I'm back from the hospital-equipment rental firm. They want a self-driving disinfection robot that treats wards and waiting rooms with UV-C light, disinfectant mist and ozone. Between rounds it stands in the lobby with a screen and reads visitors' skin temperature. Their present trolleys come back with broken covers, bent handles and disinfectant in the electrics.

They would take 200 a year. Build cost should stay under EUR 8,000, and all tooling together under EUR 80,000. We assemble robots by hand with four people and buy in our parts, so nothing may need a large mould or long fitting work.

What they need:
- Turns on the spot inside a 700 mm circle, stands under 1.55 m and weighs under 70 kg empty.
- Crosses the 10 mm square door sills and 3 degree ramps on their sites, and reaches 0.7 m/s in a clear corridor.
- At least 100 W of UV-C lamps, lighting everything from 0.6 to 1.0 m above the floor.
- At least 1 litre of mist an hour, from 10 litres on board.
- Runs 2 hours from a 48 V battery with everything on, drawing 335 W.
- Parks backward on their existing docks: two charging plates 56 mm apart, 124 mm above the floor, with an infrared beacon midway between.
- Porters lean on the handle with 300 N and push it sideways with 100 N. It must neither bend nor fall over.
- Light, mist and ozone stop when a person comes near, even if the software hangs. It has an emergency stop and doesn't drive down stairs.
- Spilt or leaking disinfectant must not reach the electrics.
- At the depot, one person changes the lamps or the battery within ten minutes, and empties the liquid without power.

**Design reasoning**

**What the sites ask of the chassis**

I budget 63 kg dry and 73 kg filled, or 716 N.

- Ramp: 716 × sin 3° = 37 N, so 37 × 0.0825 / 2 = 1.5 N m at each of two 165 mm wheels.
- Braking at 1.5 m/s²: 73 × 1.5 = 110 N, or 4.5 N m each.
- Sill: a 50 mm castor at a 10 mm edge needs a push of 1.33 times its load. This case sizes the running gear.

**Fitting lamps, tank and wheels inside the limits**

| Choice | Taken | Alternative | Why it loses |
|---|---|---|---|
| Drive axle | in the middle, four castors | 150 mm behind the middle | the front would sweep 293 + 150 = 443 mm, an 886 mm circle |
| Drive wheels | sprung | rigid | with the front castors on a sill, the axle rises about 5 mm and the tyres lose the floor |
| Lamps | two each side of the tower | a lamp mast on top | tank, mist chamber and fan reach 938 mm; 745 mm of lamp makes 1,683 mm |
| Covers | vacuum formed | injection moulded | a tool for a shell over 800 mm tall would swallow the tooling budget |

**Getting over the sill**

Each hub motor's shaft is clamped in a milled carrier that slides ±10 mm on two 12 mm posts. Two springs of 4.8 N/mm, 67 mm free and 47 mm fitted, press it down. Four springs give 4 × 4.8 × 20 = 384 N. With 67 N of wheels and carriers, the tyres carry 451 N.

That leaves 265 N on the castors, about 66 N each. Two castors at a sill need 2 × 66 × 1.33 = 176 N. The tyres grip with 0.6 × 451 = 271 N. Each motor gives 176 × 0.0825 / 2 = 7.3 N m, above its rated 5 but well below its peak of 12. The drive wheels' own climb takes 225 N × 39.4 mm = 8.9 N m, also briefly.

With one wheel fully up, its springs press with 288 N and the anti-roll bar with 10 × 19 = 190 N, and the floor pushes back 54 mm outside the posts. Shared by two bushes over about 40 mm of length, that is 478 × 54 / 2 / 40 = 323 N at each end. Drive torque adds to it, and the bushes' 657 N is a rating for a straight load, so their life is to be tested. An 8 mm anti-roll bar lets both wheels rise together but resists heeling.

The base plate is 8 mm steel, about 12 kg. Aluminium would save 8 kg in the lowest place and leave hardly any margin on the 100 N push. Seven acetal glides, 12 mm off the floor, clear a sill and catch a tipping robot.

**Light, mist and ozone**

Four 30 W tubes stand open before bright reflectors, with glass from about 510 to 1,185 mm. The upper holders are sprung and the upper lamp cap slides on its spigot, so up to 2 mm of change in the shell's length doesn't load the glass.

The tank stands low. A pump lifts liquid to a chamber with four ultrasonic modules of 300 mL/h, and the surplus runs back. A fan drives mist up a 50 mm riser to two nozzles in the head. A splash baffle keeps the fountains out of fan and riser. Ozone comes from a corona cell whose fan sits upstream, out of the ozone.

Leaks get their own path. Weirs on the lower shelf steer them into a drip tray, a gutter catches drips from the tower above the upper deck's electrics, and both drain under the base.

**Tower and handle**

Four 20 × 20 slotted profiles carry 3 mm sheet shelves. Screw tips enter cross holes in the posts, so the lower and upper shelves find their height without measuring. The top one rests on the posts' ends.

The handle is a flat aluminium tube on two cast steel knuckles bolted to the upper shelf. A 14 mm rail, welded into each knuckle, takes the moment to the lower shelf. At 300 N each side carries 150 × 281 = 42,150 N mm. The rail's foot, 290 mm down, pushes back with 145 N, which bends the rod at its weld: 145 × 254 / 269 = 137 MPa. S355 yields at 355. If a porter leans on one end and that side takes it all, the rail sees at most 2 × 137 = 274 MPa.

**Pieces at 200 a year**

| Pieces | Material | Process | What it asks |
|---|---|---|---|
| Base plate, battery pan, upper deck | mild steel S235 | laser cut, powder coated | flat parts |
| Lower and upper shelf, brackets | steel DC01 | laser, brake | 3 mm inner radii |
| Scanner deck, top shelf, backplane | aluminium 5052-H32 | laser | pressed-in nuts |
| Bumper | aluminium 5052-H32 | laser, rolled | one height up to its raked ends |
| Chassis shells | ABS | vacuum formed | draft, bonded screw blocks |
| Skirt, collar, tower shells, head | ASA, which stands UV better | vacuum formed | draft |
| Bezels, nozzles, doors, lamp ends | PA12 | powder printed, painted | no tooling |
| Switch block, bumper slide, ozone duct | PETG | filament printed | a flat foot |
| Wheel carriers | aluminium 6061-T6 | milled | two set-ups |
| Knuckles; rails; handle bar | cast steel; S355; aluminium 6063-T6 | investment cast; bent; rolled | drilling jigs |
| Tank | HDPE | rotationally moulded | large radii |
| Mist chamber | PP | vacuum formed | flat seats for seals |

Hub motors, castors, battery, motor driver, computer, converters, scanner, cameras, pump, fans and lamps are bought.

**Stopping, supply and leads**

The stop button's two contacts drop two relays in series. Lamps, mist and ozone also hang behind two more relays in series, fed through four thermopile sensors, without software; a cut lead drops both. With a single relay, one welded contact would keep them on. Before each start the controller closes each of the two alone: volts behind the pair then mean that the other is welded, and it won't start.

Five drop sensors look outward and should see a stair about 115 mm before a castor reaches it. From 0.5 m/s the robot stops in 0.5² / (2 × 1.5) + 0.5 × 0.03 = 0.098 m. It drives at 0.8 m/s only where scanner and depth camera see free floor. Near things it creeps at 0.08 m/s, because the bumper has 8 mm of stroke.

Cables between base and tower pass both decks in grommets, and the long upright ones hang in combs on the lower shelf. Those that pass the gutter dip before their plugs, so that drops fall off; without its dip, the 24 V converter's lead would guide them into the plug. Each motor lead has a loop for the suspension. Liquid hoses stay above the gutter.

**Assembly and depot work**

Running gear comes first, then bumper, scanner deck and chassis shells, upper deck, tank and tower frame. The skirt drops over the frame. Front shell, handle sides, head and back shell follow, then the battery pan and its door. The tubes go in last.

Tubes come out with a quarter turn, without tools. For the battery, two door screws and two thumb screws free a pan that slides out backward. A hose with a primer bulb, plugged into a self-sealing coupling, siphons the tank.

**Check against the visit**

| Target | Verdict |
|---|---|
| 700 mm circle | met: 594 mm over the bumper's front screw |
| Under 1.55 m | met: about 1.39 m |
| Under 70 kg empty | met by estimate, 63 kg; weigh the first one |
| 10 mm sill | dry: met on paper, to be tested. Wet, from rest: missed, as the tyre needs a friction of 0.54; it takes a run-up. The tyres need a softer tread that grips above 0.54 when wet; which one is to be tested, and it may wear faster |
| 3° ramp | met under power; without power missed: there is no friction brake, so a dead robot creeps. Each hub motor needs a built-in spring-applied brake well above 1.5 N m, as only 11 mm lie free between wheel and carrier. Its hand release must be led out of the covers; which motor offers this is still to be found |
| 0.7 m/s | met: 0.8 m/s on free floor; the motors' 150 W at 5 N m would give 150 / 5 × 0.0825 = 2.5 m/s |
| 100 W UV-C, 0.6 to 1.0 m | power met: 120 W, from glass that spans this height. The lamps face forward and outward, so what lies behind the robot is lit only as it drives round; the dose is to be measured |
| 1 L/h mist, 10 L | 10 L: met, it lies below the spout. Mist: the modules are rated at 1.2 L/h; what leaves the nozzles is to be tested |
| 2 h at 335 W, 48 V | met on paper, to be tested: worn to 80%, the 20 Ah battery gives 960 × 0.8 / 335 = 2.3 h. One of 15 Ah would be about 2 kg lighter, but give only 720 × 0.8 / 335 = 1.7 h. The case may not be longer than 250 mm, as the motor driver stands 5 mm behind. Losses and the coils of the brakes still to come may take 960 × 0.8 / 2 − 335 = 49 W, which is to be measured |
| Dock | spacing and height met: contacts 56 mm apart at 124 mm, receiver between. Touch isn't shown: the rear band reaches 292 mm back, the contacts 291. The firm must tell us how far its plates stand out; if they are flush, the contacts must be thicker |
| 300 N on the handle | met on paper: 137 MPa in the rail, at most 274; its welds and the joints to the shelves are to be tested under repeated load. It can't tip the robot, as the grip lies 245 mm back and the rear glides 251 |
| 100 N push | about 120 N by estimate; to be tested. That is 1.2 times the push where 1.5 is usual, so the margin is missed: the side glides must move out from 228 to 228 × 1.5 / 1.2 = 285 mm, and base plate and covers with them. The glides' edges then lie 318 mm from the middle, where the circle allows 350; the new outlines of plate, bumper and covers are to be worked out. The bar doesn't bend: 50 × 281 / 760 = 18 MPa, where 6063-T6 yields at about 170 |
| People, stairs, stop | provided; all to be tested |
| Liquid off the electrics | to be tested. The collar's seal has gaps beside the lamp feet, and the gutter catches what enters |
| Ten-minute changes | to be timed |
| Emptying without power | met by siphon, into a vessel that stands lower than the tank; about 0.2 L stays below the lance. What is in the mist chamber needs half an hour to run back first |
| Temperature and screen | thermal camera and 9 inch display fitted; accuracy to be tested |
| EUR 8,000 and 80,000 | not costed; formed shells, printed trim and flat sheet serve both. Before release we need a priced parts list, the fitting hours for four people, and quotes for the forming moulds, the largest of them over 800 mm tall |

The front shell is drawn deepest and may thin to about 1 mm at the ends of its lamp troughs. I'll measure that on the first one. If it does, the shell must be formed from thicker sheet, or it may break like the covers of the present trolleys.

The model that follows doesn't have the softer tread, the motors' brakes or the wider stance yet. All three hold up its release; with their added weight and width, the 70 kg limit, the turning circle and the sill sums have to be worked through again.

design.py (build123d, millimetres) builds the pieces and their assembly, and ends with product, the parts list, where each made piece names the folder of its shop programs. Its other words: bodies: what moves as one, the first standing still; joins: how the copies of a body hold; joints: a tree, each at 0 in the pose drawn; stops: copies that meet at the end of a range; followers: pushed along until they touch; rolls: how it runs on the floor; springs: their two ends; cables: drawn only; order: each copy with the way it comes from, and how far; show: about six seconds of the product at work; along: threaded on before the wire is fixed; carries: the load of its use; yearly: how many are made in a year; spec: the ratings, loads, sizes and flows of such a product; drives: what moves each axis; tools: tool points with their payload; tolerances: datums, sizes and fits that matter, by piece. Part 1 of 6:

FILE: design.py
"""UV, mist and ozone disinfection robot for hospitals. It faces -y; the wheel axles lie along x."""

import functools
import math

from build123d import *


# All shells
WALL, FRONT_WALL = 3, 2.8  # the front shell is drawn deepest
BOND, HEAD_BOND = 0.15, 0.2  # glue lines
GAP = 0.4  # seam between two shells
EDGE_R = 6
PROUD = 1.4  # bezels stand so far off their shell
TILT = 9  # collar, crown and head slope down toward the front

# Base: rows are (height, radius of front and back, half width over the flatter sides)
CHASSIS_ROWS = [(50, 284, 266), (130, 280, 262), (206, 271, 254)]
SKIRT_ROWS = [(206.4, 271, 254), (480, 214, 205)]
SIDE_CENTRE = 300  # the side arcs are struck from so far beyond the axis
CREASE_R = 40
SLOT_LOW, SLOT_HIGH, SLOT_END = 180, 206, 30
CHASSIS_FRONT_LOW, CHASSIS_STEP_Y, CHASSIS_RAKE = 97, -100, 45  # the bumper slides in under this edge
CHASSIS_CUT_X, CHASSIS_CUT_TURN = 66.6, 3  # the two chassis shells end behind the low bezel and the battery door, and come off sideways
DECK_BLOCK_ANGLES, DECK_BLOCK_R, DECK_BLOCK = (22, 57), 260, (24, 22)  # each hangs on two blocks under the scanner deck; a key reaches their screws in the slot
BUMPER_R, BUMPER_HALF, BUMPER_T, BUMPER_LOW, BUMPER_HIGH = 293, 278, 4, 36, 96
BUMPER_END, BUMPER_RAKE = 82.7, 2.8  # degrees along the side arc
BAND_T, BAND_HIGH, BAND_END = 8, 68, 83.7
FLOOR_LIGHT_H, FLOOR_LIGHT_END = 4, -90
SONAR_Z, SONAR_ANGLES, SONAR_D, SONAR_HOLE = 68, (-60, -30, 30, 60), 16, 16.5
LOW_BEZEL_Z, LOW_BEZEL_W = (98, 179), (114, 160)
BEZEL_PLUG_W, BEZEL_LUG, BEZEL_LUG_W = 103, (45.5, -257), 12  # the low bezel is screwed to the scanner deck
POCKET_Z, POCKET_W, POCKET_H, POCKET_FLOOR = 129, 96, 44, -256
DEPTH_CAMERA_AT, FILL_LIGHT_AT = (-12, 121), (35, 136)
HOOD_Z, HOOD = 135, (72, 12, 3)  # the ledge over the depth camera
COLLAR_Z = 424  # the collar's lower edge on the axis
LIP_H, COLLAR_H, COLLAR_TOP_R, COLLAR_END_Y = 13, 57, 197, -92
COLLAR_OPENING_R, COLLAR_OPENING_Y, COLLAR_THROAT_R, COLLAR_RIM_R = 178.5, -24, 192, 5  # its rim rolls in under the back shell
COLLAR_SEAL_W, COLLAR_SEAL_LAP = 4.5, 1  # an edge seal closes the collar's opening round the tower
SKIRT_OPENING_R = 197
GRILLE_Z, GRILLE_D, GRILLE_HOLE, SPEAKER_X, SPEAKER_PITCH = 282, 86, 76, 226, 42
DOOR_W, DOOR_Z, DOOR_T, DOOR_PLUG_W, DOOR_PLUG_Z, DOOR_SCREW_ANGLES = 212, (69, 201), 2.5, 159, (60, 205), (159, 201)  # the battery door's foot hooks behind the rear band
DOCK_Z, DOCK_W, DOCK_H, DOCK_FACE, DOCK_T, CONTACT_X, CONTACT_BOSS = 124, 116, 52, 287, 10, 28, 20  # charging contacts
CONTACT_D, CONTACT_T, CONTACT_STEM, CONTACT_L, CONTACT_THREAD, CONTACT_NUT_H = 26, 4, 10, 15, 8, 4  # the stem stands 1 past its nut, so that the terminal lies on brass alone
PIP_AT, PIP_D, PIP_H = (0, 9), 3, 2  # a pip on the door keeps each contact from turning
REAR_SONAR_ANGLES, BEACON_HOLE = (150, 210), 10.5  # two sonars and a beacon receiver guide it backward onto the dock
BAND_SCREW_Z, BAND_SCREW_ANGLES = 57, (135, 161, 199, 225)
SKIRT_SCREW_ANGLES, BACK_SCREW_ANGLES = (135, 180, 225), (135, 225)
HATCH_Z, HATCH_W, HATCH_H, HATCH_R, HATCH_LAP = 320, 180, 136, 10, 8  # in the back of the skirt, over the computer's sockets, the power board and its fuse
SPONGE_W, SPONGE_T, SPONGE_ROOM = 4, 3, 2  # the seals of hatch and filler are squeezed by a third

# Tower: plans are half outlines (x, y) from the middle of the front
CROWN_Z = 1272  # the shells' upper edge on the axis
BACK_R, CORE_R, SEAM_Y = 193, 188, 12
SEAM_LAP, SEAM_LAP_TOP = 12, 1215  # under the brim, the back shell laps the front shell
COLUMN_PLAN = [(0, -188), (45, -182.5), (80, -170), (105, -156), (124, -142), (143, -124), (162, -100), (180, -68), (190.5, -30), (193, 12)]
CHEST_PLAN = [(0, -208), (50, -206.6), (90, -203.5), (116, -198.5), (135, -183), (155, -151), (173, -111), (185, -70), (191, -30), (193, 12)]
CHIN_LOW, CHIN_HIGH = 668, 800
LAMP_X, LAMP_Y, TROUGH_R = 144, -90, 34
TROUGH_DRAFT, TROUGH_LIP_R = 1.5, 14
BRIM_Z, BRIM_TILT, ARCH_R = 1243, 7, 22
LEDGE_Z, LEDGE_TILT, FLARE_R, FLARE_Y, FLARE_SLOPE = 485, 11, 176, -8, 18
SCRIBE_Z, SCRIBE_W, SCRIBE_DEPTH, SCRIBE_END = 1200, 1.5, 0.8, -62  # the fine line across each flank
SCREEN_Z, SCREEN_W, SCREEN_H, SCREEN_BACK = 977, 197, 141, -192
DISPLAY_W, DISPLAY_H, DISPLAY_T, DISPLAY_SCREWS = 192, 128, 8, (40, 78)
WINDOW_TOP, WINDOW_LOW, WINDOW_TOP_R, WINDOW_LOW_R = 1200, 1126, 24, 17
WINDOW_Y, CAMERA_Y, LENS_Z, CAMERA_SCREW_Z = -207, -196, (1196, 1150), (1173, 1217)
TONGUE_LOW, TONGUE_R, TONGUE_HALF = 1095, 28, 96
PRESENCE_D, PRESENCE_L, PRESENCE_HOLE, PRESENCE_BACK_Z = 12, 16, 12.3, 1230  # four presence sensors look out of the camera window, the ear pods and the back
OVAL_Z, OVAL_W, OVAL_H, PANEL_Y, PANEL_T, BUTTON_PITCH = 809, 80, 170, -198, 3, 58
FILLER_Z, FILLER_D, FILLER_BORE = 566, 28, 22
FILLER_PANEL_Z, FILLER_PANEL, FILLER_RIM, FILLER_SCREW_X = 588, (72, 86), (20, 8), 49  # the neck stays on the tank, and the back shell comes off over it
FUNNEL_REACH, FUNNEL_LEAN, FUNNEL_H, FUNNEL_BORE = 22, 30, 46, 50  # its rim lies under the tank's top, so that too much runs over outside
COUPLING_ANGLE, COUPLING_Z, COUPLING_D = 110, 545, 18  # the tank is emptied here
RELEASE_Z, BUTTON_HOLE = 1005, 16.2  # a thumb on the handle reaches the button that frees the wheels
INTAKE_Z, FILTER_W, FILTER_H, FILTER_T, FILTER_RIM, COVER_T = 720, 116, 70, 8, (15, 8), 2.5
VENT_W, VENT_PITCH, VENTS = 5, 10, [(1080, 4, 34), (INTAKE_Z, 7, 110)]  # middle height, count, length
DUCT_MOUTH, DUCT_GAP, DUCT_SEAL_T = 50, 2, 3  # a sponge ring seals the ozone duct to the shell, round its slots

# Head
CAP_H, CAP_SLOPE = 18, 42
HEAD_Y, HEAD_R, BOWL_H, DOME_H, HEAD_SEAM = -8, 160, 27, 77, 0.15
DOME_FLANK, DOME_CROWN_R, BROW_R = 82, 250, 40  # flank and crown meet in a soft brow line
VISOR_Z, VISOR_H, VISOR_ANGLE, STRIP_W = 4, 16, 102, 5
EAR_ANGLE, EAR_L, EAR_H, EAR_Z, EAR_PROUD, EAR_RING = 80, 134, 56, 4, 4, (47, 20)
EAR_LENS_Z = 8.5
NOZZLE_ANGLE, NOZZLE_R, NOZZLE_Z, NOZZLE_LEAN, NOZZLE_L, NOZZLE_HOLE = 60, 122, 45, 28, 16, 19.5
NECK_Y, NECK_BORE, NECK_SCREW_R, NECK_SPIGOT, HEAD_CABLE_Y = -28, 36, 38, 16, 34
NECK_FOOT, WING_X, WING_Y, WING_T = (76, 56), 46, -26, 4  # the neck's wings are screwed to two brackets from behind
HEAD_CABLE_D, HAND_HOLE_D, HAND_HOLE_AT = 16, 80, (88, 20)  # the top cap closes the bowl's two hand holes
SEAM_LIPS, SEAM_LIP_ANGLE, SEAM_LIP_H = (0, 120, 240), 30, 14  # they centre the dome on the bowl

# Lamps: two open 690 x 15 UV-C tubes before a reflector on each side
LAMP_D, LAMP_LOW, LAMP_HIGH = 60, 475, 1220
LAMP_CAP_H, LAMP_CAP_BORE, LAMP_SPIGOT_D, LAMP_SPIGOT_H, LAMP_WEB = 27, 56, 48, 10, 3
TUBE_D, TUBE_L, TUBE_PITCH, SOCKET_PEG = 15, 690, 30, 10
PIN_D, PIN_PITCH, PIN_L = 2.35, 4.75, 7  # G5 cap, IEC 60061
LAMP_SCREW, LAMP_LEAD = 14, 8
SOCKET_D, PIN_ROOM, PLUNGER_D, PLUNGER_HEAD, PLUNGER_TRAVEL = 19, 1, 13, 9, 3  # the upper holders are sprung, and follow a tube that is so much shorter or longer
LAMP_FLOAT, LAMP_PLAY = 2, 0.3  # the upper cap slides on its spigot, so that the shell's length doesn't reach the tubes
REFLECTOR_R, REFLECTOR_T, REFLECTOR_ANGLE, LAMP_TURN = 27.4, 0.5, 130, 45

# Handle
BAR_R, BAR_T, BAR_H, BAR_WALL, BAR_CORNER, BAR_TILT, BAR_START, BAR_LEG = 208, 15, 35, 2, 5, 15, 24, 38
BAR_TURN, BAR_GRIP_R = 35, 180  # the grip stands 40 off the back shell
BOLT_CAP_D, BOLT_CAP_H, ROSETTE_D, ROSETTE_T = 20, 4, 24, 2.5
BOLT_CAP_BEAD = 0.22  # its bead grips the widest cast hole
KNUCKLE_Y, KNUCKLE_Z, KNUCKLE_T, STUB_D = -36, 885, 19, 24
KNUCKLE_GRIP, KNUCKLE_SINK, KNUCKLE_SPIGOT = 36, 13, 36  # the bolt's grip and counterbore, and the spigot in the bar
RAIL_D, RAIL_LOW, RAIL_BEND, RAIL_TOP, RAIL_TAP = 14, 595, 22, 14, 11
RAIL_HOLE = 6.6  # in the side flanges of the lower shelf

# Running gear
WHEEL_D, WHEEL_W, TRACK, TRAVEL = 165, 46, 400, 10
AXLE_D, AXLE_FLATS, AXLE_REACH = 15, 12, 76
GUIDE_X, GUIDE_Y, GUIDE_D, BUSH_SEAT = 146, 38, 12, 21.1  # h6 shafting; the bushes are bonded in their seats on the posts, which takes up the error in pitch
GUIDE_HOLE, GUIDE_SPIGOT_D, GUIDE_SPIGOT_L, GUIDE_TAP = 9, 8.97, 6, 15  # reamed holes in the base plate set the posts' pitch
CARRIER_W, CARRIER_L, CARRIER_LOW, CARRIER_HIGH, LUG_L, CLAMP_T, CLAMP_PITCH = 40, 104, 10.5, 45.5, 44, 8, 29
BUFFER_D, BUFFER_T, SPRING_SEAT_D, SPRING_SEAT_T = 21, 5, 30, 2
SPRING_D, SPRING_WIRE, SPRING_COILS, SPRING_FREE = 28, 2.5, 5, 67  # the preload lightens the castors for a 10 mm sill, and leaves the empty robot standing on them
ROLL_D, ROLL_Y, ROLL_ARM, ROLL_BEND, ROLL_MOUNT_X = 8, 70, 85, 20, 112  # the anti-roll bar lets both wheels rise together, and gives 19 N for each mm between them
EYE, EYE_DROP, EYE_BORE, EYE_FLARE, EYE_PITCH = (36, 12, 24), 16, 8.3, 14, 26  # the flared bores pass its bends and let its arms tilt
CASTOR_X, CASTOR_Y = 120, 200  # as far out as they can swivel
GLIDE_ANGLES, GLIDE_R, GLIDE_D, GLIDE_CLEAR, GLIDE_GRIP, GLIDE_SINK = (0, 63, 117, 169, 191, 243, 297), 256, 20, 12, 36, 13  # anti-tip glides: they clear a sill, and meet the floor when the robot is pushed over
BUMPER_TRAVEL, SLIDE_BACK, SLIDE_HALF, SLIDE_T, SLIDE_SCREW = 8, -226, 115, 11.7, (85, -245)
HOOK_Y, HOOK_W, HOOK_TIP, APRON_T = -194.4, 8, 78, 10  # at rest the slide's hooks hold both levers in; they let go within 2, which leaves 6 to stop in
RETURN_X, RETURN_Z, RETURN_D, RETURN_WIRE, RETURN_COILS, RETURN_FITTED, RETURN_FREE = 45, 84, 8, 0.8, 10, 32, 40
BLOCK_Y, BLOCK_W, BLOCK_T, BLOCK_SCREW_X, BLOCK_SET = -206, 20, 7, 62, 3  # slots set the switches
SWITCH_Y, SWITCH_SHIFT, SWITCH_HELD = -203, -7.4, 9.5  # each lever's tip lies behind a shoulder screw, so that a blow from the side trips it too

# Frame
PLATE_Z, PLATE_T, PLATE_R, PLATE_HALF = 70, 8, 270, 252
DECK_Z, DECK_T, UPPER_Z = 177, 3, 208
PILLAR_XY, PILLAR_D = 100, 20
POST_X, POST_Y, PROFILE, POST_BORE, POST_TAP = 78, 110, 20, 4.2, 16  # 20 x 20 profile with a 6 mm slot
POST_HOLE = 5.3  # the tips of the shelves' screws enter cross holes, which set each shelf's height
SHELF_Z, SHELF_T, SHELF_WING, SHELF_FRONT, SHELF_REAR, FLANGE_H, FLANGE_HALF = (610, 900), 3, 172, -50, 30, 28, 92
TOP_Z, TOP_T = 1195, 3
BRACKET_T, BRACKET_W, BRACKET_FOOT, BRACKET_H, BRACKET_HOLE, BRACKET_NUT = 3, 20, 32, 22, 22, 13
BRACKET_GAP, BRACKET_SET = 0.3, 3  # the corners touch the round shell; a slot sets them to it
PAN_Y, PAN_W, PAN_L, PAN_T = 39, 150, 446, 5  # battery and motor driver slide out backward on this pan
PAN_STUD, PAN_SCREW = (50, -172), (62, 243)  # its nose goes under two studs, and two thumb screws hold its tail
SHELL_BLOCK_Y, SHELL_BLOCK_X, SHELL_BLOCK = 2, 160, (34, 15, 18)
BACKPLANE_Z, BACKPLANE_W, BACKPLANE_T = (670, 1170), 176, 3
BOARD_PLATE, BOARD_PLATE_PITCH = (200, 136), 118
SLOT_WALL, SLOT_WALL_R = [(48, -172), (246, 26)], 20
CABLE_WAY, CABLE_WAY_D, TOP_WAY = (122, 152), 34, (0, 70)
COMB_W, COMB_REACH, COMB_T, COMB_H = 124, 40, 6, 18
COMB_SLOTS = {"power button": (-44, 3), "stop 1": (-35, 3), "stop 2": (-26, 3), "display": (-18, 5), "camera": (20, 4), "24 V": (40, 6), "loom": (54, 7)}
DRAIN_AT, DRAIN_D, DRAIN_WALL, DRAIN_L = (88, 30), 14, 1.5, 148

# Bought units: where they stand and their screw holes
EAR_T = 2.5
SCANNER_Y, SCANNER_D, SCANNER_PITCH = -222, 70, 62
BATTERY_Y, BATTERY, BATTERY_HOLES = -18, (250, 130, 84), (270, 112)
DRIVER_Y, DRIVER, DRIVER_HOLES = 178, (124, 97, 31), (138, 60)
COMPUTER_Y, COMPUTER, COMPUTER_HOLES = 180, (128, 104, 42), (142, 88)
CONVERTER_X, CONVERTER, CONVERTER_HOLES = 165, (74, 74, 32), (88, 0)
BALLAST_AT, BALLAST, BALLAST_HOLES = (122, 27), (110, 40, 28), (124, 0)
PUMP_Y, PUMP, PUMP_HOLES = -52, (56, 50, 44), (70, 0)
OZONE_Z, OZONE, OZONE_HOLES = 1050, (84, 140, 44), (98, 110)
DROP_SPOTS, DROP, DROP_HOLES = [(-50, 240), (-14, 240), (14, 240), (50, 240), (180, 244)], (20, 12, 12), (30, 0)
DROP_AIM, DROP_DEPTH, WEDGE_BACK, WEDGE_EAR, WEDGE_PITCH = 60, 19, 10, 3, 50  # they look outward under the bumper, the floor light and the rear band, and see a stair 115 or more before a castor gets there
FAN, FAN_T, FAN_PITCH, FAN_BORE, OZONE_FAN_Z, MIST_FAN_Y = 60, 25, 50, 57, 1080, 28
BOARD_T, BOARD_R, STANDOFF_L = 1.6, 3, 10
POWER_BOARD_Z, POWER_BOARD, POWER_BOARD_HOLES = 308, (190, 100), (180, 90)  # it stands upright under the gutter and faces the hatch
BOARD_RESTS, REST_D, REST_FOOT = [(0, -32), (-21, 40)], 5, 14  # behind the middle plugs and the fuse
CONTROL_BOARD_Z, CONTROL_BOARD, CONTROL_BOARD_HOLES = 800, (150, 130), (140, 120)
SENSOR_ROW = ("floor light", "front sonars", "rear sonars", *(f"drop sensor {n}" for n in range(1, 6)), "dock receiver", "bumper switch 1", "bumper switch 2", "computer CAN", "driver CAN")
POWER_PLUGS = {"battery": (-40, 30), "motor driver": (70, 24), "converter 24 V": (70, 10), "charger": (-51, 3), "converter 12 V": (-33, -22), "computer": (-72, -14),
               "stop button": (0, -20), "loom": (38, -22), **{name: (12.5 * k - 75, -41) for k, name in enumerate(SENSOR_ROW)}}
CONTROL_PLUGS = {"24 V in": (-11, -40), "ballast 1": (-60, -40), "ballast 2": (-46, -40), **{f"mist module {n}": (6 + 9 * n, -40) for n in (1, 2, 3, 4)}, "loom": (-64, 26),
                 "ozone unit": (-67, -14), "ozone fan": (-67, -4), **{name: (67, 14 * k - 27) for k, name in enumerate(("pump", "mist fan", "panel light", "head lights"))},
                 **{f"presence sensor {n}": (16 * n - 62, 57) for n in (1, 2, 3, 4)}, "level probe": (18, 57), "reset button": (31, 57)}

# Liquid and mist
TRAY_R, TRAY_H, TRAY_DRAFT, MAT_D, MAT_T = 105, 45, 8, 160, 5  # the mat lifts the tank off the tray's drain
TANK_R, TANK_H, TANK_WALL, TANK_CORNER, SPOUT_D, SPOUT_BACK, SPOUT_HOLE = 106, 387, 4, 22, 38, 47, 26
HOSE_L, HOSE_WALL, HOSE_GAP, CLIP_W, CLIP_T, CLIP_PITCH = 52, 4, 4, 9, 0.7, 34  # a hose with two worm clips joins neck and spout
GUTTER_Z, GUTTER_R, GUTTER_DEPTH, GUTTER_WALL, GUTTER_FALL, GUTTER_PIPE_AT = 395, 203, 22, 2.3, 1.5, (150, 110)  # the gutter roofs the upper deck, and leads what drips in the tower to the floor
GUTTER_ISLAND, GUTTER_ISLAND_R, GUTTER_FREEBOARD, GUTTER_WAY, GUTTER_WAY_D = 264, 30, 2, (112, 76), 26  # tank, posts and cables pass through a raised island
WEIR_X, WEIR, SHELF_DRAINS, SHELF_DRAIN_D = 86, 8, [(-55, -55), (55, -55), (0, 82)], 12  # two weirs keep a leak off the ballasts; it runs down the tank into the drip tray
RETURN_AT, SUCTION_AT, PROBE_AT, SIPHON_AT, STEM_D, FITTING_D = (0, 0), (-42, 42), (42, 42), (44, 0), 10, 16
TANK_HOLE, TANK_SEAL_D, TANK_SEAL_T, SEAL_GRIP = 14, 19, 2, 0.2  # the tank's grommets are squeezed by a sixth
FITTING_HOLE, MODULE_HOLE, TUB_FLOOR = 10.2, 25.5, 2.6  # forming thins the chamber's floor; the fittings' threads take any floor up to the sheet's 5
POOL_DEPTH, WEEP_D = 39, 1.2  # when the pump stops, the chamber runs back into the tank through the weep hole in half an hour
BAFFLE, BAFFLE_T, BAFFLE_DROP = (76, 114), 2, 18  # it covers all four fountains
PAD_T = 6
TUB, TUB_DEPTH, TUB_FLANGE, TUB_DRAFT, MODULE_PITCH, MODULE_D = 122, 100, 164, 4, 52, 25
GASKET_T, GASKET_SQUEEZE, LID_T, LID_SCREW, FEED_AT = 3, 1, 5, 73, (-46, -20)
LIMITER_D, LIMITER_WALL, LIMITER_HOLE = 6, 0.8, 6.5  # steel sleeves take the lid screws' preload and set the squeeze
RISER_Y, RISER_D, RISER_WALL = -30, 50, 2

# Screws
PITCHES = {3: 0.5, 4: 0.7, 5: 0.8, 6: 1, 8: 1.25}
HEADS = {"ISO4762": {5: (8.5, 5), 6: (10, 6), 8: (13, 8)}, "ISO7380": {3: (5.7, 1.65), 4: (7.6, 2.2), 5: (9.5, 2.75), 6: (10.5, 3.3)}, "ISO4017": {6: (10, 4)},
         "TAPPING": {2.2: (4.2, 1.8), 2.9: (5.5, 2.4)}}
CAP_SCREWS = ("M5x16", "M6x20", "M6x45", "M8x20", "M8x50")  # the others have button heads
WASHERS = {4: (9, 4.3, 0.8), 5: (10, 5.3, 1), 6: (12, 6.4, 1.6)}  # ISO 7089
THICK_WASHER = (17, 6.4, 3)  # DIN 7349
WIDE_WASHER = (15, 5.3, 1.2)  # ISO 7093
SPRING_WASHER = (7.6, 4.6, 0.9)  # DIN 127 B, pressed flat
CLINCH = {4: (5.4, 7.9, 2), 6: (8.7, 11, 4)}  # self-clinching nuts: hole, body, height

# Swivel castor 50
CASTOR_D = 50  # wheel diameter
CASTOR_W = 20  # tread width
CASTOR_H = 70  # total height, floor to plate top
CASTOR_PL = 60  # plate length
CASTOR_PW = 60  # plate width
CASTOR_PT = 2  # plate thickness
CASTOR_HX = 48  # bolt holes apart, along the plate's length
CASTOR_HY = 48  # bolt holes apart, along its width
CASTOR_HOLE = 6.2  # bolt hole
CASTOR_OFF = 23  # axle behind the swivel axis
CASTOR_HUB = 25  # hub length, between the fork's legs
CASTOR_AXLE = 6  # axle bolt
CASTOR_T = 2  # fork sheet thickness
CASTOR_RACE = 40  # diameter of the swivel bearing
CASTOR_RH = 8  # height of the swivel bearing

# Emergency stop 16 mm
STOP_D = 16  # threaded body in the hole
STOP_COLLAR = 20  # collar diameter
STOP_COLLAR_H = 5  # collar height
STOP_HEAD = 30  # mushroom head diameter
STOP_HEAD_H = 14  # head height
STOP_RISE = 27  # head's top above the panel, without a key
STOP_TRAVEL = 4  # travel to the latch
STOP_KEY_D = 0  # lock barrel in the head, 0 for twist release
STOP_PANEL = 2  # panel thickness that it is drawn for
STOP_MAX_PANEL = 3.5  # thickest panel
STOP_NUT = 20  # fixing ring diameter
STOP_NUT_H = 4  # fixing ring height
STOP_DEEP = 28  # depth behind the panel's front, without solder tabs
STOP_BLOCK_W = 8.8  # width of one contact block
STOP_BLOCK_L = 17.8  # length of the contact blocks
STOP_BLOCKS = 2  # contact blocks side by side
STOP_SCREW = 0  # head of a terminal screw, turned from behind (0: solder tabs)
STOP_TERM_W = 2.8  # solder tab's width (0: screw terminals)
STOP_TERM_T = 0.5  # solder tab's thickness
STOP_TERM_L = 6  # solder tab's length

# Push button 16 mm
BUTTON_BARREL = 16  # barrel thread, major diameter
BUTTON_HEAD = 18  # head diameter
BUTTON_HEAD_H = 2  # head height
BUTTON_BUTTON = 12  # button diameter
BUTTON_RAISE = 0.3  # how far the button stands above the head
BUTTON_TRAVEL = 2.5  # button travel
BUTTON_THREAD_L = 15  # threaded length behind the panel's front
BUTTON_DEPTH = 26  # depth behind the panel's front, without the tabs
BUTTON_TABS = [[-4.0, 0], [0, 0], [4.0, 0]]  # tabs' places, x and y
BUTTON_TAB_L = 7  # tab length
BUTTON_NUT = 18  # nut across flats
BUTTON_PANEL = 2  # panel thickness for which the nut is drawn
BUTTON_RING = []  # diameter of the light ring, on lit sizes

# Microswitch
SWITCH_HX = -8.6  # lever's hinge along x
SWITCH_HY = 7.6  # lever's hinge above the mounting holes
SWITCH_REACH = 16  # lever's length from its hinge
SWITCH_LIFT = 12.5  # lever's slope at rest
SWITCH_WIDE = 3.6  # lever width
SWITCH_ROLLER = 0  # roller diameter, 0 for a plain lever
SWITCH_RISE = 0  # roller's axis above the lever
SWITCH_L = 19.8  # case length
SWITCH_H = 10.2  # case height
SWITCH_T = 6.4  # case thickness
SWITCH_BELOW = 2.9  # mounting holes above the case's foot
SWITCH_PITCH = 9.5  # between the mounting holes
SWITCH_HOLE = 2.35  # mounting hole
SWITCH_PX = -2.5  # plunger from the middle, along x
SWITCH_PD = 2  # plunger diameter
SWITCH_TX = [-8, 0.8, 8]  # terminals along x
SWITCH_TERM_W = 3.2  # terminal width
SWITCH_TERM_L = 6.4  # terminal length
SWITCH_TERM_T = 0.5  # terminal thickness
SWITCH_EYE = 1.6  # hole in the terminal, 0 for none

# Linear ball bush 12 x 21 x 57
BUSH_SHAFT = 12  # shaft diameter
BUSH_D = 21  # outer diameter
BUSH_L = 57  # length
BUSH_SPAN = 46  # over the retaining ring grooves
BUSH_RING = 1.3  # groove width
BUSH_ROOT = 20  # groove diameter

# Shoulder screw ISO 7379
SHOULDER_D = 8  # shoulder diameter, h8
SHOULDER_L = 12  # shoulder length, +0.25 / 0
SHOULDER_M = 6  # thread, major diameter
SHOULDER_PITCH = 1  # thread pitch
SHOULDER_B = 11  # thread length below the shoulder, neck included
SHOULDER_NECK = 4.58  # neck diameter between thread and shoulder
SHOULDER_NECKW = 2.6  # neck length, without thread
SHOULDER_RELIEF = 2  # grinding relief under the head, where the shoulder doesn't guide
SHOULDER_HEAD = 13  # head diameter
SHOULDER_K = 5.5  # head height
SHOULDER_HEX = 4  # hexagon socket, across flats
SHOULDER_SOCKET = 3.3  # socket depth

# Shoulder screw 5 x 6, M4
STUD_D, STUD_L, STUD_M, STUD_B, STUD_HEAD, STUD_K = 5, 6, 4, 8, 9, 4  # shoulder, thread and head

# Knurled thumb screw M6 x 12
THUMB_D, THUMB_L, THUMB_HEAD, THUMB_K, THUMB_H, THUMB_COLLAR = 6, 12, 24, 5, 15, 12

# Crimp ring terminal M4
RING_HOLE, RING_D, RING_T, RING_NECK = 4.3, 8.5, 0.8, 7.8
RING_BARREL, RING_BARREL_L, RING_SLEEVE, RING_SLEEVE_L = 4, 4.8, 4.9, 10.5

# Hammer nut, slot 6
HAMMER_L = 10  # length of the hammer head, across the groove
HAMMER_W = 5.8  # width of the head, which passes the opening
HAMMER_B = 3.1  # thickness under the lips
HAMMER_BEVEL = 1  # bevel at the head's lower ends
HAMMER_RIB = 1.3  # height of the neck that stands in the opening


def sin(degrees):
    return math.sin(math.radians(degrees))


def cos(degrees):
    return math.cos(math.radians(degrees))


def tan(degrees):
    return math.tan(math.radians(degrees))


def sloped(z, angle=TILT):
    """The plane through height z on the axis that falls toward the front."""
    return Plane((0, 0, z), (1, 0, 0), (0, -sin(angle), cos(angle)))


def facing(angle, radius, z, lean=0):
    """The plane that looks outward at that angle from the front, leaning back by lean; its y points up."""
    return Plane((radius * sin(angle), -radius * cos(angle), z), (cos(angle), sin(angle), 0), (sin(angle) * cos(lean), -cos(angle) * cos(lean), sin(lean)))


UP = (Align.CENTER, Align.CENTER, Align.MIN)
DOWN = (Align.CENTER, Align.CENTER, Align.MAX)
SIDES = (-1, 1)
COLLAR, CROWN = sloped(COLLAR_Z), sloped(CROWN_Z)
HEAD = CROWN.location * Pos(0, HEAD_Y, CAP_H + BOWL_H)


def barrel_corner(radius, half):
    """The angles from the front at which the front arc ends and the side arc begins."""
    a, b = radius - CREASE_R, half + SIDE_CENTRE - CREASE_R
    x = (b * b - a * a - SIDE_CENTRE**2) / (2 * SIDE_CENTRE)
    y = math.sqrt(a * a - x * x)
    return math.degrees(math.atan2(x, y)), math.degrees(math.atan2(x + SIDE_CENTRE, y))


def barrel(radius, half, inset=0, plane=Plane.XY):
    """The plan of the base: round at front and back, flatter at the sides."""
    first, second = barrel_corner(radius, half)
    x, y = (radius - CREASE_R) * sin(first), (radius - CREASE_R) * cos(first)
    arcs = []
    for s, turn in ((1, 0), (-1, 180)):
        for centre, r, start, end in (((0, 0), radius, -first, first), ((x, -y), CREASE_R, first, second),
                                      ((-SIDE_CENTRE, 0), half + SIDE_CENTRE, second, 180 - second), ((x, y), CREASE_R, 180 - second, 180 - first)):
            arcs.append(Edge.make_three_point_arc(*[(s * centre[0] + (r - inset) * sin(a + turn), s * centre[1] - (r - inset) * cos(a + turn)) for a in (start, (start + end) / 2, end)]))
    return plane * Face(Wire(arcs))


def row_at(rows, z):
    """Radius and half width at height z, on the line or parabola through the rows."""
    return [sum(row[k] * math.prod((z - other[0]) / (row[0] - other[0]) for other in rows if other is not row) for row in rows) for k in (1, 2)]


def lean_at(rows, z, k=0):
    return math.degrees(math.atan(row_at(rows, z - 0.5)[k] - row_at(rows, z + 0.5)[k]))


def base_section(rows, z, inset):
    return barrel(*row_at(rows, z), inset / cos(lean_at(rows, z)), Plane.XY.offset(z))


@functools.cache
def chassis_body(inset, low=CHASSIS_ROWS[0][0], high=SLOT_HIGH):
    with BuildPart() as body:
        loft([base_section(CHASSIS_ROWS, low + (high - low) * k / 4, inset) for k in range(5)])
    return body.part


@functools.cache
def skirt_body(inset, top, low=SKIRT_ROWS[0][0], edge=EDGE_R + 2):
    """The skirt's cone, closed so far above the collar's lower edge."""
    with BuildPart() as body:
        loft([base_section(SKIRT_ROWS, z, inset) for z in (low, SKIRT_ROWS[1][0] + 10)], ruled=True)
        split(bisect_by=COLLAR.offset(top), keep=Keep.BOTTOM)
        fillet(body.faces().sort_by(Axis.Z)[-1].edges(), edge - inset)
    return body.part


@functools.cache
def collar_body(inset, low=0):
    """Lip and cone of the collar, with its lower edge on z = 0."""
    radius, half = row_at(SKIRT_ROWS, COLLAR_Z)
    foot, crest = LIP_H - 8, COLLAR_H + 12
    shift, spread = COLLAR_H * tan(TILT), (crest - foot) / (COLLAR_H - foot)
    with BuildPart() as cone:
        loft([barrel(radius - 3, half - 1, 1.13 * inset, Plane((0, -7, foot))),
              barrel(radius - 3 + (COLLAR_TOP_R + 4 - radius + 3) * spread, half - 1 + (COLLAR_TOP_R - half + 1) * spread, 1.13 * inset, Plane((0, -7 + (shift + 7) * spread, crest)))], ruled=True)
        end = Plane((0, COLLAR_END_Y, LIP_H), z_dir=(0, -cos(25), sin(25))).offset(-inset)
        split(bisect_by=end, keep=Keep.BOTTOM)
        fillet([e for e in cone.faces().filter_by(end)[0].edges() if e.geom_type != GeomType.LINE or abs(e.center().X) > 1], EDGE_R - inset)
        split(bisect_by=Plane.XY.offset(COLLAR_H - inset), keep=Keep.BOTTOM)
        fillet(cone.faces().sort_by(Axis.Z)[-1].edges(), COLLAR_RIM_R - inset)
    with BuildPart() as body:
        add(COLLAR.to_local_coords(skirt_body(inset - WALL - GAP, LIP_H - inset, 340, EDGE_R)))
        split(bisect_by=Plane.XY.offset(low))
        add(cone.part)
    return body.part


def tower_point(k, height):
    """Point k of the tower's half outline, where the column swells into the chest."""
    t = min(max((height - CHIN_LOW) / (CHIN_HIGH - CHIN_LOW), 0), 1)
    x, y = (a + (b - a) * t * t * (3 - 2 * t) for a, b in zip(COLUMN_PLAN[k], CHEST_PLAN[k]))
    return Vector(x, y)


def tower_outline(height, inset, back=()):
    """The outline of the front shell in plan, as one curve from side to side."""
    last = len(CHEST_PLAN) - 1
    half = [tower_point(k, height) for k in range(last + 1)] + [Vector(CHEST_PLAN[last][0] + (y - SEAM_Y) * tan(2.5), y) for y in back]
    points = [Vector(-p.X, p.Y) for p in half[:0:-1]] + half
    curve = Edge.make_spline(points, parameters=list(range(len(points))))
    moved = []
    for i, point in enumerate(points):
        k = min(abs(i - len(half) + 1), last)
        way = curve.tangent_at(point)
        inward = Vector(-way.Y, way.X)
        swell = tower_point(k, height + 0.5) - tower_point(k, height - 0.5)
        slope = Vector(math.copysign(1, point.X) * swell.X, swell.Y).dot(inward)
        moved.append(point + inward * inset * math.hypot(1, slope))
    return moved


def tower_section(height, inset):
    points = [Vector(p.X, p.Y, height + p.Y * tan(TILT)) for p in tower_outline(height, inset, (60, 120, 190, 260))]
    return Face(Wire([Edge.make_spline(points, parameters=list(range(len(points)))), Edge.make_line(points[-1], points[0])]))


@functools.cache
def tower_skin(inset):
    with BuildPart() as skin:
        loft([tower_section(height, inset) for height in range(380, 1341, 24)])
    return skin.part


@functools.cache
def lamp_recess(inset):
    """What is cut from one side of the tower: the lamp's trough and the flank behind it, up to the brim."""
    trough, core, lip = TROUGH_R + inset, CORE_R - inset, TROUGH_LIP_R - inset
    lamp = Vector(LAMP_X, LAMP_Y)
    a, b = CORE_R - TROUGH_LIP_R, TROUGH_R + TROUGH_LIP_R
    turn = math.degrees(math.acos((a * a + lamp.length**2 - b * b) / (2 * a * lamp.length)))
    knee = lamp.normalized().rotate(Axis.Z, turn) * a
    start = lamp + Vector(-cos(TROUGH_DRAFT), sin(TROUGH_DRAFT)) * trough
    mouth = start - Vector(sin(TROUGH_DRAFT), cos(TROUGH_DRAFT)) * 170
    flank = Vector(cos(2), -sin(2)) * core
    tail = flank + Vector(sin(2), cos(2)) * 290
    with BuildPart() as recess:
        with BuildSketch(Plane.XY.offset(300)):
            with BuildLine():
                RadiusArc(start, lamp + (knee - lamp).normalized() * trough, trough)
                RadiusArc(lamp + (knee - lamp).normalized() * trough, knee.normalized() * core, -lip)
                RadiusArc(knee.normalized() * core, flank, -core)
                Polyline(flank, tail, (300, tail.Y), (300, mouth.Y), mouth, start)
            make_face()
        extrude(amount=1100, dir=(0, 0, 1))
        split(bisect_by=sloped(BRIM_Z, BRIM_TILT).offset(inset), keep=Keep.BOTTOM)
        fillet([e for e in recess.faces().sort_by(Axis.Z)[-1].edges() if max(v.X for v in e.vertices()) < 250], ARCH_R + inset)
    return recess.part


@functools.cache
def flare_body(inset):
    """The foot of the front shell, whose top is the ledge that the lamps stand on."""
    ledge = sloped(LEDGE_Z, LEDGE_TILT)
    with BuildPart() as flare:
        with BuildSketch(ledge.offset(-inset)):
            with Locations((0, FLARE_Y - inset * tan(FLARE_SLOPE + LEDGE_TILT))):
                Ellipse(FLARE_R - inset, FLARE_R + 3 - inset / cos(FLARE_SLOPE + LEDGE_TILT), rotation=0)
        extrude(amount=130, dir=(0, -sin(FLARE_SLOPE), -cos(FLARE_SLOPE)))
        fillet(flare.faces().sort_by(Axis.Z)[-1].edges(), EDGE_R - inset)
    return flare.part


@functools.cache
def front_body(inset):
    """The front shell as a solid, running on past its trimmed edges."""
    with BuildPart() as body:
        add(tower_skin(inset))
        add([lamp_recess(inset), lamp_recess(inset).mirror(Plane.YZ)], mode=Mode.SUBTRACT)
        skin = body.faces().sort_by_distance((0, -300, SCREEN_Z))[0]
        fillet([e for e in skin.edges() if e.center().Y < 250 and COLLAR.to_local_coords(e @ 0.5).Z > 0 and CROWN.to_local_coords(e @ 0.5).Z < 20], EDGE_R - inset)
        add(flare_body(inset))
        fillet([e for e in body.edges() if e.geom_type != GeomType.BSPLINE and all(abs(LEDGE.to_local_coords(e @ t).Z + inset) < 0.01 for t in (0, 0.5, 1))], 3 + inset)
    return body.part


def cap_section(inset, z):
    """The outline of the tower's top, drawn in by inset, in the crown's plane."""
    front = tower_outline(CROWN_Z, 0)
    back = [Vector(BACK_R * sin(a), -BACK_R * cos(a)) for a in range(108, 253, 16)]
    points = [Vector(p.X, p.Y / cos(TILT)) for p in front + back]
    curve = Edge.make_spline(points, periodic=True)
    ways = [curve.tangent_at(p) for p in points]
    return Face(Wire([Edge.make_spline([p + Vector(-w.Y, w.X) * inset + Vector(0, 0, z) for p, w in zip(points, ways)], periodic=True, parameters=list(range(len(points) + 1)))]))


@functools.cache
def cap_body(inset, low=0):
    with BuildPart() as body:
        loft([cap_section(z * tan(CAP_SLOPE) + inset / cos(CAP_SLOPE), z) for z in (low, CAP_H - inset)], ruled=True)
        fillet(body.faces().sort_by(Axis.Z)[-1].edges(), 2 * EDGE_R - inset)
    return body.part


@functools.cache
def dome_body(inset, low=0):
    """An elliptic flank, whose widest line lies a little under the seam at z = 0, and a round crown."""
    with BuildPart() as body:
        with BuildSketch(Plane.XZ) as section:
            with Locations((0, -4)):
                Ellipse(HEAD_R - inset, DOME_FLANK - inset)
            with Locations((0, DOME_H - DOME_CROWN_R)):
                Circle(DOME_CROWN_R - inset, mode=Mode.INTERSECT)
            with Locations((0, low)):
                Rectangle(200, 200, align=Align.MIN, mode=Mode.INTERSECT)
            fillet(section.vertices().sort_by(Axis.Y)[-2], BROW_R - inset)
        revolve(axis=Axis.Z)
    return body.part


@functools.cache
def bowl_body(inset, high=0):
    edge = HEAD_R - inset / cos(14)
    with BuildPart() as body:
        with BuildSketch(Plane.XZ) as section:
            Polygon((0, high), (0, inset - BOWL_H), (edge + (inset - BOWL_H) * tan(14), inset - BOWL_H), (edge + high * tan(14), high), align=None)
            fillet(section.vertices().group_by(Axis.Y)[0].sort_by(Axis.X)[-1], 20 - inset)
        revolve(axis=Axis.Z)
    return body.part


# Levels and places that several pieces share
PLATE_TOP, UPPER_TOP, AXLE_Z = PLATE_Z + PLATE_T, UPPER_Z + DECK_T, WHEEL_D / 2
GUIDE_L, SPACER_L, POST_L = DECK_Z - PLATE_TOP, UPPER_Z - SLOT_LOW, TOP_Z - UPPER_TOP
SPRING_Z = AXLE_Z + CARRIER_HIGH
SPRING_FITTED = DECK_Z - SPRING_SEAT_T - SPRING_Z
SPRING_GUIDE_L = DECK_Z - (AXLE_Z + CARRIER_LOW + BUSH_L + TRAVEL + BUFFER_T)
CLAMP_Z, PAN_TOP, GLIDE_L = AXLE_Z - AXLE_FLATS / 2 - CLAMP_T, PLATE_TOP + PAN_T, PLATE_Z - GLIDE_CLEAR
DOOR_LEAN = lean_at(CHASSIS_ROWS, SLOT_LOW + BRACKET_NUT)
DOOR_BRACKET_R = row_at(CHASSIS_ROWS, SLOT_LOW + BRACKET_NUT)[0] + BRACKET_NUT * tan(DOOR_LEAN) - WALL / cos(DOOR_LEAN) - BRACKET_GAP
BAND_ROW = (CHASSIS_ROWS[0][1] + BOND + BAND_T, CHASSIS_ROWS[0][2] + BOND + BAND_T)
BAND_BRACKET_R = row_at(CHASSIS_ROWS, PLATE_Z)[0] - WALL - BRACKET_GAP
SKIRT_LEAN = lean_at(SKIRT_ROWS, UPPER_TOP)
SKIRT_BRACKET_R = row_at(SKIRT_ROWS, UPPER_TOP)[0] - WALL / cos(SKIRT_LEAN) - BRACKET_GAP
BACK_BRACKET_R = BACK_R - WALL - BRACKET_GAP
SHELF_TOPS = [z + SHELF_T for z in SHELF_Z] + [TOP_Z + TOP_T]
TRAY_Z = UPPER_TOP + WALL
TANK_Z = TRAY_Z + MAT_T
GUTTER_SEAT = GUTTER_Z - GUTTER_FREEBOARD - GUTTER_WALL - 0.1  # forming leaves the island a little thicker than the walls
GUTTER_PIPE_L = GUTTER_Z - GUTTER_DEPTH - (TRAY_Z - DRAIN_L)
TUB_Z = SHELF_TOPS[1] + WALL
LID_Z = TUB_Z + GASKET_T - GASKET_SQUEEZE
LIMITER_L = LID_Z + LID_T - SHELF_TOPS[1]
RISER_L, RISER_BORE = TOP_Z + 2 - LID_Z, RISER_D - 2 * RISER_WALL
REFLECTOR_L = LAMP_HIGH - LAMP_LOW - 2 * (LAMP_SPIGOT_H + LAMP_WEB)
TUBE_END = (REFLECTOR_L - TUBE_L) / 2  # from the floor of a cap to the tips of the pins
RAIL_REACH, RAIL_RISE = BAR_R - SHELF_WING, KNUCKLE_Z - RAIL_TOP - RAIL_LOW
BACKPLANE_Y = POST_Y + PROFILE / 2
LEDGE, BRIM = sloped(LEDGE_Z, LEDGE_TILT), sloped(BRIM_Z, BRIM_TILT)
BAR_PLANE = Plane((0, KNUCKLE_Y, KNUCKLE_Z), (1, 0, 0), (0, -sin(BAR_TILT), cos(BAR_TILT)))
NECK_TOP = Plane(CROWN.from_local_coords((0, NECK_Y, CAP_H - WALL)), CROWN.x_dir, CROWN.z_dir)
NECK_SEALS = [Plane((0, RISER_Y, TOP_Z - 11)), NECK_TOP.offset(NECK_SPIGOT - 4.5)]
HATCH = facing(180, row_at(SKIRT_ROWS, HATCH_Z)[0], HATCH_Z, SKIRT_LEAN)
NOZZLE = facing(0, NOZZLE_R, NOZZLE_Z, 90 - NOZZLE_LEAN)
FILLER = facing(180, BACK_R, FILLER_Z, TILT)  # its axis lies along the way in which the back shell comes off
SPOUT = FILLER.offset(-SPOUT_BACK)
TANK_MOUTH = facing(180, BACK_R, FILLER_Z - TANK_Z, TILT).offset(-SPOUT_BACK)
FUNNEL = Plane(FILLER.offset(FUNNEL_REACH).origin, FILLER.x_dir, (0, sin(FUNNEL_LEAN), cos(FUNNEL_LEAN))).offset(FUNNEL_H)
COUPLING, RELEASE, BEACON = facing(COUPLING_ANGLE, BACK_R, COUPLING_Z), facing(180, BACK_R, RELEASE_Z), facing(180, DOCK_FACE, DOCK_Z)
DROP_SEAT = facing(0, 0, -DROP_DEPTH, DROP_AIM - 90)
FRONT_LENS, BACK_LENS = facing(0, 2.1 - WINDOW_Y, WINDOW_LOW), facing(180, BACK_R, PRESENCE_BACK_Z)


def grid(pitch, centre=(0, 0)):
    """Two or four points at that pitch round a centre."""
    return sorted({(centre[0] + sx * pitch[0] / 2, centre[1] + sy * pitch[1] / 2) for sx in SIDES for sy in SIDES})


def corners(x, y):
    return grid((2 * x, 2 * y))


def polar(angle, radius, across=0):
    """The point at that angle from the front, moved sideways by across."""
    return radius * sin(angle) + across * cos(angle), -radius * cos(angle) + across * sin(angle)


def front_view(y):
    """A plane across the robot that faces forward; its x is x and its y is the height."""
    return Plane((0, y, 0), (1, 0, 0), (0, -1, 0))


def back_view(y):
    return Plane((0, y, 0), (-1, 0, 0), (0, 1, 0))


def on_plane(plane, x, y):
    """The place on a sloped plane above the point x, y, square to that plane."""
    return Plane((x, y, plane.origin.Z - y * plane.z_dir.Y / plane.z_dir.Z), plane.x_dir, plane.z_dir)

CASTOR_PLATES = [Pos(x, y, PLATE_Z) * Rot(0, 0, math.degrees(math.atan2(y, x))) for x, y in corners(CASTOR_X, CASTOR_Y)]
CASTOR_SCREWS = [tuple((spot * Pos(p)).position)[:2] for spot in CASTOR_PLATES for p in grid((CASTOR_HX, CASTOR_HY))]
GLIDES, ROLL_MOUNTS = [polar(a, GLIDE_R) for a in GLIDE_ANGLES], grid((2 * ROLL_MOUNT_X, 0), (0, ROLL_Y))
PAN_STUDS, PAN_SCREWS, BEZEL_LUGS = (grid((2 * x, 0), (0, y)) for x, y in (PAN_STUD, PAN_SCREW, BEZEL_LUG))
DECK_SCREWS = [polar(s * a, DECK_BLOCK_R) for s in SIDES for a in DECK_BLOCK_ANGLES]
DOOR_NUTS = [polar(a, DOOR_BRACKET_R - BRACKET_HOLE) for a in DOOR_SCREW_ANGLES]
SWITCH_SPOTS = grid((2 * SLIDE_SCREW[0], 0), (SWITCH_SHIFT, SWITCH_Y))
SWITCH_SCREWS = [p for spot in SWITCH_SPOTS for p in grid((SWITCH_PITCH, 0), spot)]
WEDGE_SCREWS = grid((WEDGE_PITCH, 0), (0, WEDGE_EAR))
DROP_SCREWS = [polar(a, r - y, x) for a, r in DROP_SPOTS for x, y in WEDGE_SCREWS]
DROP_LEADS = [polar(a, r - back, across) for (a, r), (back, across) in zip(DROP_SPOTS, ((20, 0), (43, 0), (43, 0), (20, 0), (104, 84)))]
CONVERTER_SCREWS = corners(CONVERTER_X, CONVERTER_HOLES[0] / 2)
BALLAST_SCREWS = [p for s in SIDES for p in grid(BALLAST_HOLES[::-1], (s * BALLAST_AT[0], BALLAST_AT[1]))]
BACK_BRACKET_SCREWS = [polar(a, BACK_BRACKET_R - BRACKET_HOLE) for a in BACK_SCREW_ANGLES]
UPPER_NUTS = grid(COMPUTER_HOLES, (0, COMPUTER_Y)) + CONVERTER_SCREWS + [polar(a, SKIRT_BRACKET_R - BRACKET_HOLE) for a in SKIRT_SCREW_ANGLES]
LOWER_NUTS = BALLAST_SCREWS + grid(PUMP_HOLES, (0, PUMP_Y)) + BACK_BRACKET_SCREWS
OZONE_SCREWS, MIST_FAN_SCREWS = grid(OZONE_HOLES, (0, OZONE_Z)), grid((FAN_PITCH, FAN_PITCH), (0, MIST_FAN_Y))
BLOCK_SCREWS = grid((2 * SHELL_BLOCK_X, 0), (0, SHELL_BLOCK_Y))
BAR_SCREWS = grid((2 * BAR_R, 0), (0, BAR_START + 12))
CABLE_WAYS = grid((2 * CABLE_WAY[0], 0), (0, CABLE_WAY[1]))
LID_SCREWS = [(i * LID_SCREW, k * LID_SCREW) for i in (-1, 0, 1) for k in (-1, 0, 1) if i or k]
NECK_SCREWS = [polar(a, NECK_SCREW_R) for a in (60, 180, 300)]
WINGS, HAND_HOLES = grid((2 * WING_X, 0), (0, WING_Y)), grid((2 * HAND_HOLE_AT[0], 0), (0, HAND_HOLE_AT[1]))
TOP_NUTS = BACK_BRACKET_SCREWS + [(x, y - BRACKET_HOLE) for x, y in WINGS]
WING_SCREW_PLANES = [Plane((x, y + WING_T, SHELF_TOPS[2] + BRACKET_NUT), z_dir=(0, 1, 0)) for x, y in WINGS]
FITTINGS = [RETURN_AT, SUCTION_AT, PROBE_AT, SIPHON_AT]
BACKPLANE_SCREWS = grid((2 * POST_X, BACKPLANE_Z[1] - BACKPLANE_Z[0] - 40), (0, sum(BACKPLANE_Z) / 2))
BOARD_PLATE_SCREWS, GUTTER_SCREWS = grid((2 * POST_X, BOARD_PLATE_PITCH)), corners(POST_X + PROFILE / 2 + BRACKET_NUT, POST_Y)
BOARD_SEAT = Plane((0, BACKPLANE_Y, POWER_BOARD_Z), (1, 0, 0), (0, 1, 0))
DRAINS = [DRAIN_AT, GUTTER_PIPE_AT]
SKIRT_SCREW_PLANES = [facing(a, SKIRT_BRACKET_R - BRACKET_NUT * sin(SKIRT_LEAN), UPPER_TOP + BRACKET_NUT * cos(SKIRT_LEAN), SKIRT_LEAN).offset(WALL + BRACKET_GAP) for a in SKIRT_SCREW_ANGLES]
HATCH_SCREW_PLANES = [facing(180 + math.degrees(math.asin(x / row_at(SKIRT_ROWS, z)[0])), row_at(SKIRT_ROWS, z)[0], z, SKIRT_LEAN)
                      for x, z in grid((HATCH_W - 24, HATCH_H - 30), (0, HATCH_Z - 2))]
BACK_SCREW_PLANES = [facing(a, BACK_R, z + BRACKET_NUT) for z in SHELF_TOPS for a in BACK_SCREW_ANGLES]
BAND_SCREW_PLANES = [facing(a, BAND_ROW[0], BAND_SCREW_Z) for a in BAND_SCREW_ANGLES]
DOOR_SCREW_PLANES = [facing(a, DOOR_BRACKET_R - BRACKET_NUT * sin(DOOR_LEAN), SLOT_LOW + BRACKET_NUT * cos(DOOR_LEAN), DOOR_LEAN).offset(WALL + BRACKET_GAP + DOOR_T) for a in DOOR_SCREW_ANGLES]
CONTACTS = [back_view(DOCK_FACE).location * Pos(s * CONTACT_X, DOCK_Z) for s in SIDES]
REAR_SONARS = [facing(a, row_at(CHASSIS_ROWS, DOCK_Z)[0], DOCK_Z, lean_at(CHASSIS_ROWS, DOCK_Z)) for a in REAR_SONAR_ANGLES]
FILTER_SCREW_PLANES = [facing(180 + s * math.degrees(math.asin((FILTER_W + FILTER_RIM[0]) / 2 / (BACK_R + FILTER_T / 2))), BACK_R + FILTER_T, INTAKE_Z) for s in SIDES]
FILLER_SCREW_PLANES = [facing(180 + s * math.degrees(math.asin(FILLER_SCREW_X / BACK_R)), BACK_R, FILLER_PANEL_Z) for s in SIDES]
HANDLE_HOLES = [(KNUCKLE_Z, STUB_D + 1), (RAIL_LOW, RAIL_D + 1)]
BACK_HOLES = [(RELEASE, BUTTON_HOLE), (COUPLING, COUPLING_D + 0.5), (BACK_LENS, PRESENCE_HOLE)]
SPEAKER_HOLES = [facing(s * 90, row_at(SKIRT_ROWS, GRILLE_Z)[1], GRILLE_Z) for s in SIDES]
HEAD_LEAD_PLANES = [facing(a, HEAD_R, VISOR_Z + 1) for a in (VISOR_ANGLE / 2 - 3, *(s * EAR_ANGLE - math.degrees(math.asin(EAR_RING[0] / HEAD_R)) for s in SIDES))]
EAR_LENS = facing(0, HEAD_R + EAR_PROUD - 1.5, EAR_LENS_Z)
EAR_LENSES = [Plane(Rot(0, 0, s * EAR_ANGLE) * EAR_LENS.location) for s in SIDES]


def lamp_holes(side):
    """Where the lamp's screws and lead pass the ledge and the brim: (plane that looks into the tower, diameter)."""
    x, holes = side * LAMP_X, []
    for plane, way in ((LEDGE, -1), (BRIM, 1)):
        for dx, dy, d in ((way * side * LAMP_SCREW, 0, 3.4), (0, -way * LAMP_SCREW, 3.4), (0, 0, LAMP_LEAD)):
            spot = on_plane(plane, x + dx, LAMP_Y + dy)
            holes.append((Plane(spot.origin, spot.x_dir, spot.z_dir * way).offset(FRONT_WALL), d))
    return holes


def window_outline(grow=0):
    """The camera window: a slot that narrows downward."""
    top, low = WINDOW_TOP_R + grow, WINDOW_LOW_R + grow
    lean = math.degrees(math.asin((top - low) / (WINDOW_TOP - WINDOW_LOW)))
    a, b = (top * cos(lean), WINDOW_TOP - top * sin(lean)), (low * cos(lean), WINDOW_LOW - low * sin(lean))
    return Face(Wire([Edge.make_three_point_arc(a, (0, WINDOW_TOP + top), (-a[0], a[1])), Edge.make_line((-a[0], a[1]), (-b[0], b[1])),
                      Edge.make_three_point_arc((-b[0], b[1]), (0, WINDOW_LOW - low), b), Edge.make_line(b, a)]))


def rounded(width, height, radius, z=0, x=0):
    with BuildSketch() as outline:
        with Locations((x, z)):
            RectangleRounded(width, height, radius)
    return outline.face()


def oval(grow=0, z=OVAL_Z):
    with BuildSketch() as outline:
        with Locations((0, z)):
            SlotOverall(OVAL_H + 2 * grow, OVAL_W + 2 * grow, rotation=90)
    return outline.face()


def front_openings():
    return [window_outline(3.4), rounded(SCREEN_W + 0.8, SCREEN_H + 0.8, 5.4, SCREEN_Z), oval(0.4)]


def vent_slots(z, count, length):
    with BuildSketch() as slots:
        with Locations((0, z)):
            with GridLocations(0, VENT_PITCH, 1, count):
                SlotOverall(length, VENT_W)
    return list(slots.faces())


def collar_opening(inset=0):
    with BuildSketch() as opening:
        with Locations((0, COLLAR_OPENING_Y)):
            Circle(COLLAR_OPENING_R - inset)
        with Locations((0, (COLLAR_H - WALL / 2) * tan(TILT))):  # the upright tower, as the sloping rim sees it
            SlotCenterToCenter(2 * COLLAR_THROAT_R * (1 / cos(TILT) - 1), 2 * (COLLAR_THROAT_R - inset), rotation=90)
        fillet([v for v in opening.vertices() if v.Y < COLLAR_OPENING_Y - 20], 30 + inset)
    return opening.face()


def filler_outline(x=0, z=0):
    """The opening in the back shell, grown so far to each side and up and down."""
    return rounded(FILLER_PANEL[0] + 2 * x, FILLER_PANEL[1] + 2 * z, 12 + z, FILLER_PANEL_Z)


def hatch_outline(grow=0):
    return HATCH * rounded(HATCH_W + 2 * grow, HATCH_H + 2 * grow, HATCH_R + grow)


def side_cutter(half, angle):
    """The plane that touches the right side arc at that angle from the front."""
    return Plane(((half + SIDE_CENTRE) * sin(angle) - SIDE_CENTRE, -(half + SIDE_CENTRE) * cos(angle), 0), (cos(angle), sin(angle), 0), (sin(angle), -cos(angle), 0))


# Shells

def make_left_chassis_shell():
    drop = CHASSIS_FRONT_LOW - BUMPER_LOW
    with BuildPart() as shell:
        add(chassis_body(0))
        add(chassis_body(WALL, CHASSIS_ROWS[0][0] - 1, SLOT_HIGH + 1), mode=Mode.SUBTRACT)
        split(bisect_by=Plane((CHASSIS_CUT_X, 0, 0), z_dir=(cos(CHASSIS_CUT_TURN), -sin(CHASSIS_CUT_TURN), 0)))
        with Locations((0, SLOT_END, SLOT_LOW)):  # scanner slot
            Box(700, 400, 50, align=(Align.CENTER, Align.MAX, Align.MIN), mode=Mode.SUBTRACT)
        with BuildSketch(Plane.YZ):  # room for the bumper, whose raked end the shell passes on its way out
            Polygon((-400, BUMPER_LOW), (CHASSIS_STEP_Y + drop * tan(CHASSIS_RAKE), BUMPER_LOW), (CHASSIS_STEP_Y, CHASSIS_FRONT_LOW), (-400, CHASSIS_FRONT_LOW), align=None)
        extrude(amount=350, mode=Mode.SUBTRACT)
        with Locations(*BAND_SCREW_PLANES, *DOOR_SCREW_PLANES):
            Cylinder(4.5 / 2, 40, mode=Mode.SUBTRACT)
        with Locations(REAR_SONARS[0]):
            Cylinder(SONAR_HOLE / 2, 20, mode=Mode.SUBTRACT)
    return shell.part


def make_right_chassis_shell():
    with BuildPart() as shell:
        add(make_left_chassis_shell())
        mirror(about=Plane.YZ, mode=Mode.REPLACE)
    return shell.part


def make_skirt():
    with BuildPart() as skirt:
        add(skirt_body(0, LIP_H - WALL - BOND))
        add(skirt_body(WALL, LIP_H - 2 * WALL - BOND, SLOT_HIGH - 1), mode=Mode.SUBTRACT)
        with Locations(COLLAR):
            Cylinder(SKIRT_OPENING_R, 40, mode=Mode.SUBTRACT)
        with Locations(*SPEAKER_HOLES):
            Cylinder(GRILLE_HOLE / 2, 60, mode=Mode.SUBTRACT)
        with Locations(*SKIRT_SCREW_PLANES):
            Cylinder(4.5 / 2, 20, mode=Mode.SUBTRACT)
        extrude(hatch_outline(GAP), 40, both=True, mode=Mode.SUBTRACT)
    return skirt.part


def make_hatch():
    with BuildPart() as hatch:
        extrude(hatch_outline(), 40, both=True)
        add(skirt_body(0, LIP_H - WALL - BOND), mode=Mode.INTERSECT)
        add(skirt_body(WALL + BOND - 0.02, LIP_H - 2 * WALL - BOND), mode=Mode.SUBTRACT)
        with Locations(*HATCH_SCREW_PLANES):
            Cylinder(4.5 / 2, 10, mode=Mode.SUBTRACT)
    return hatch.part
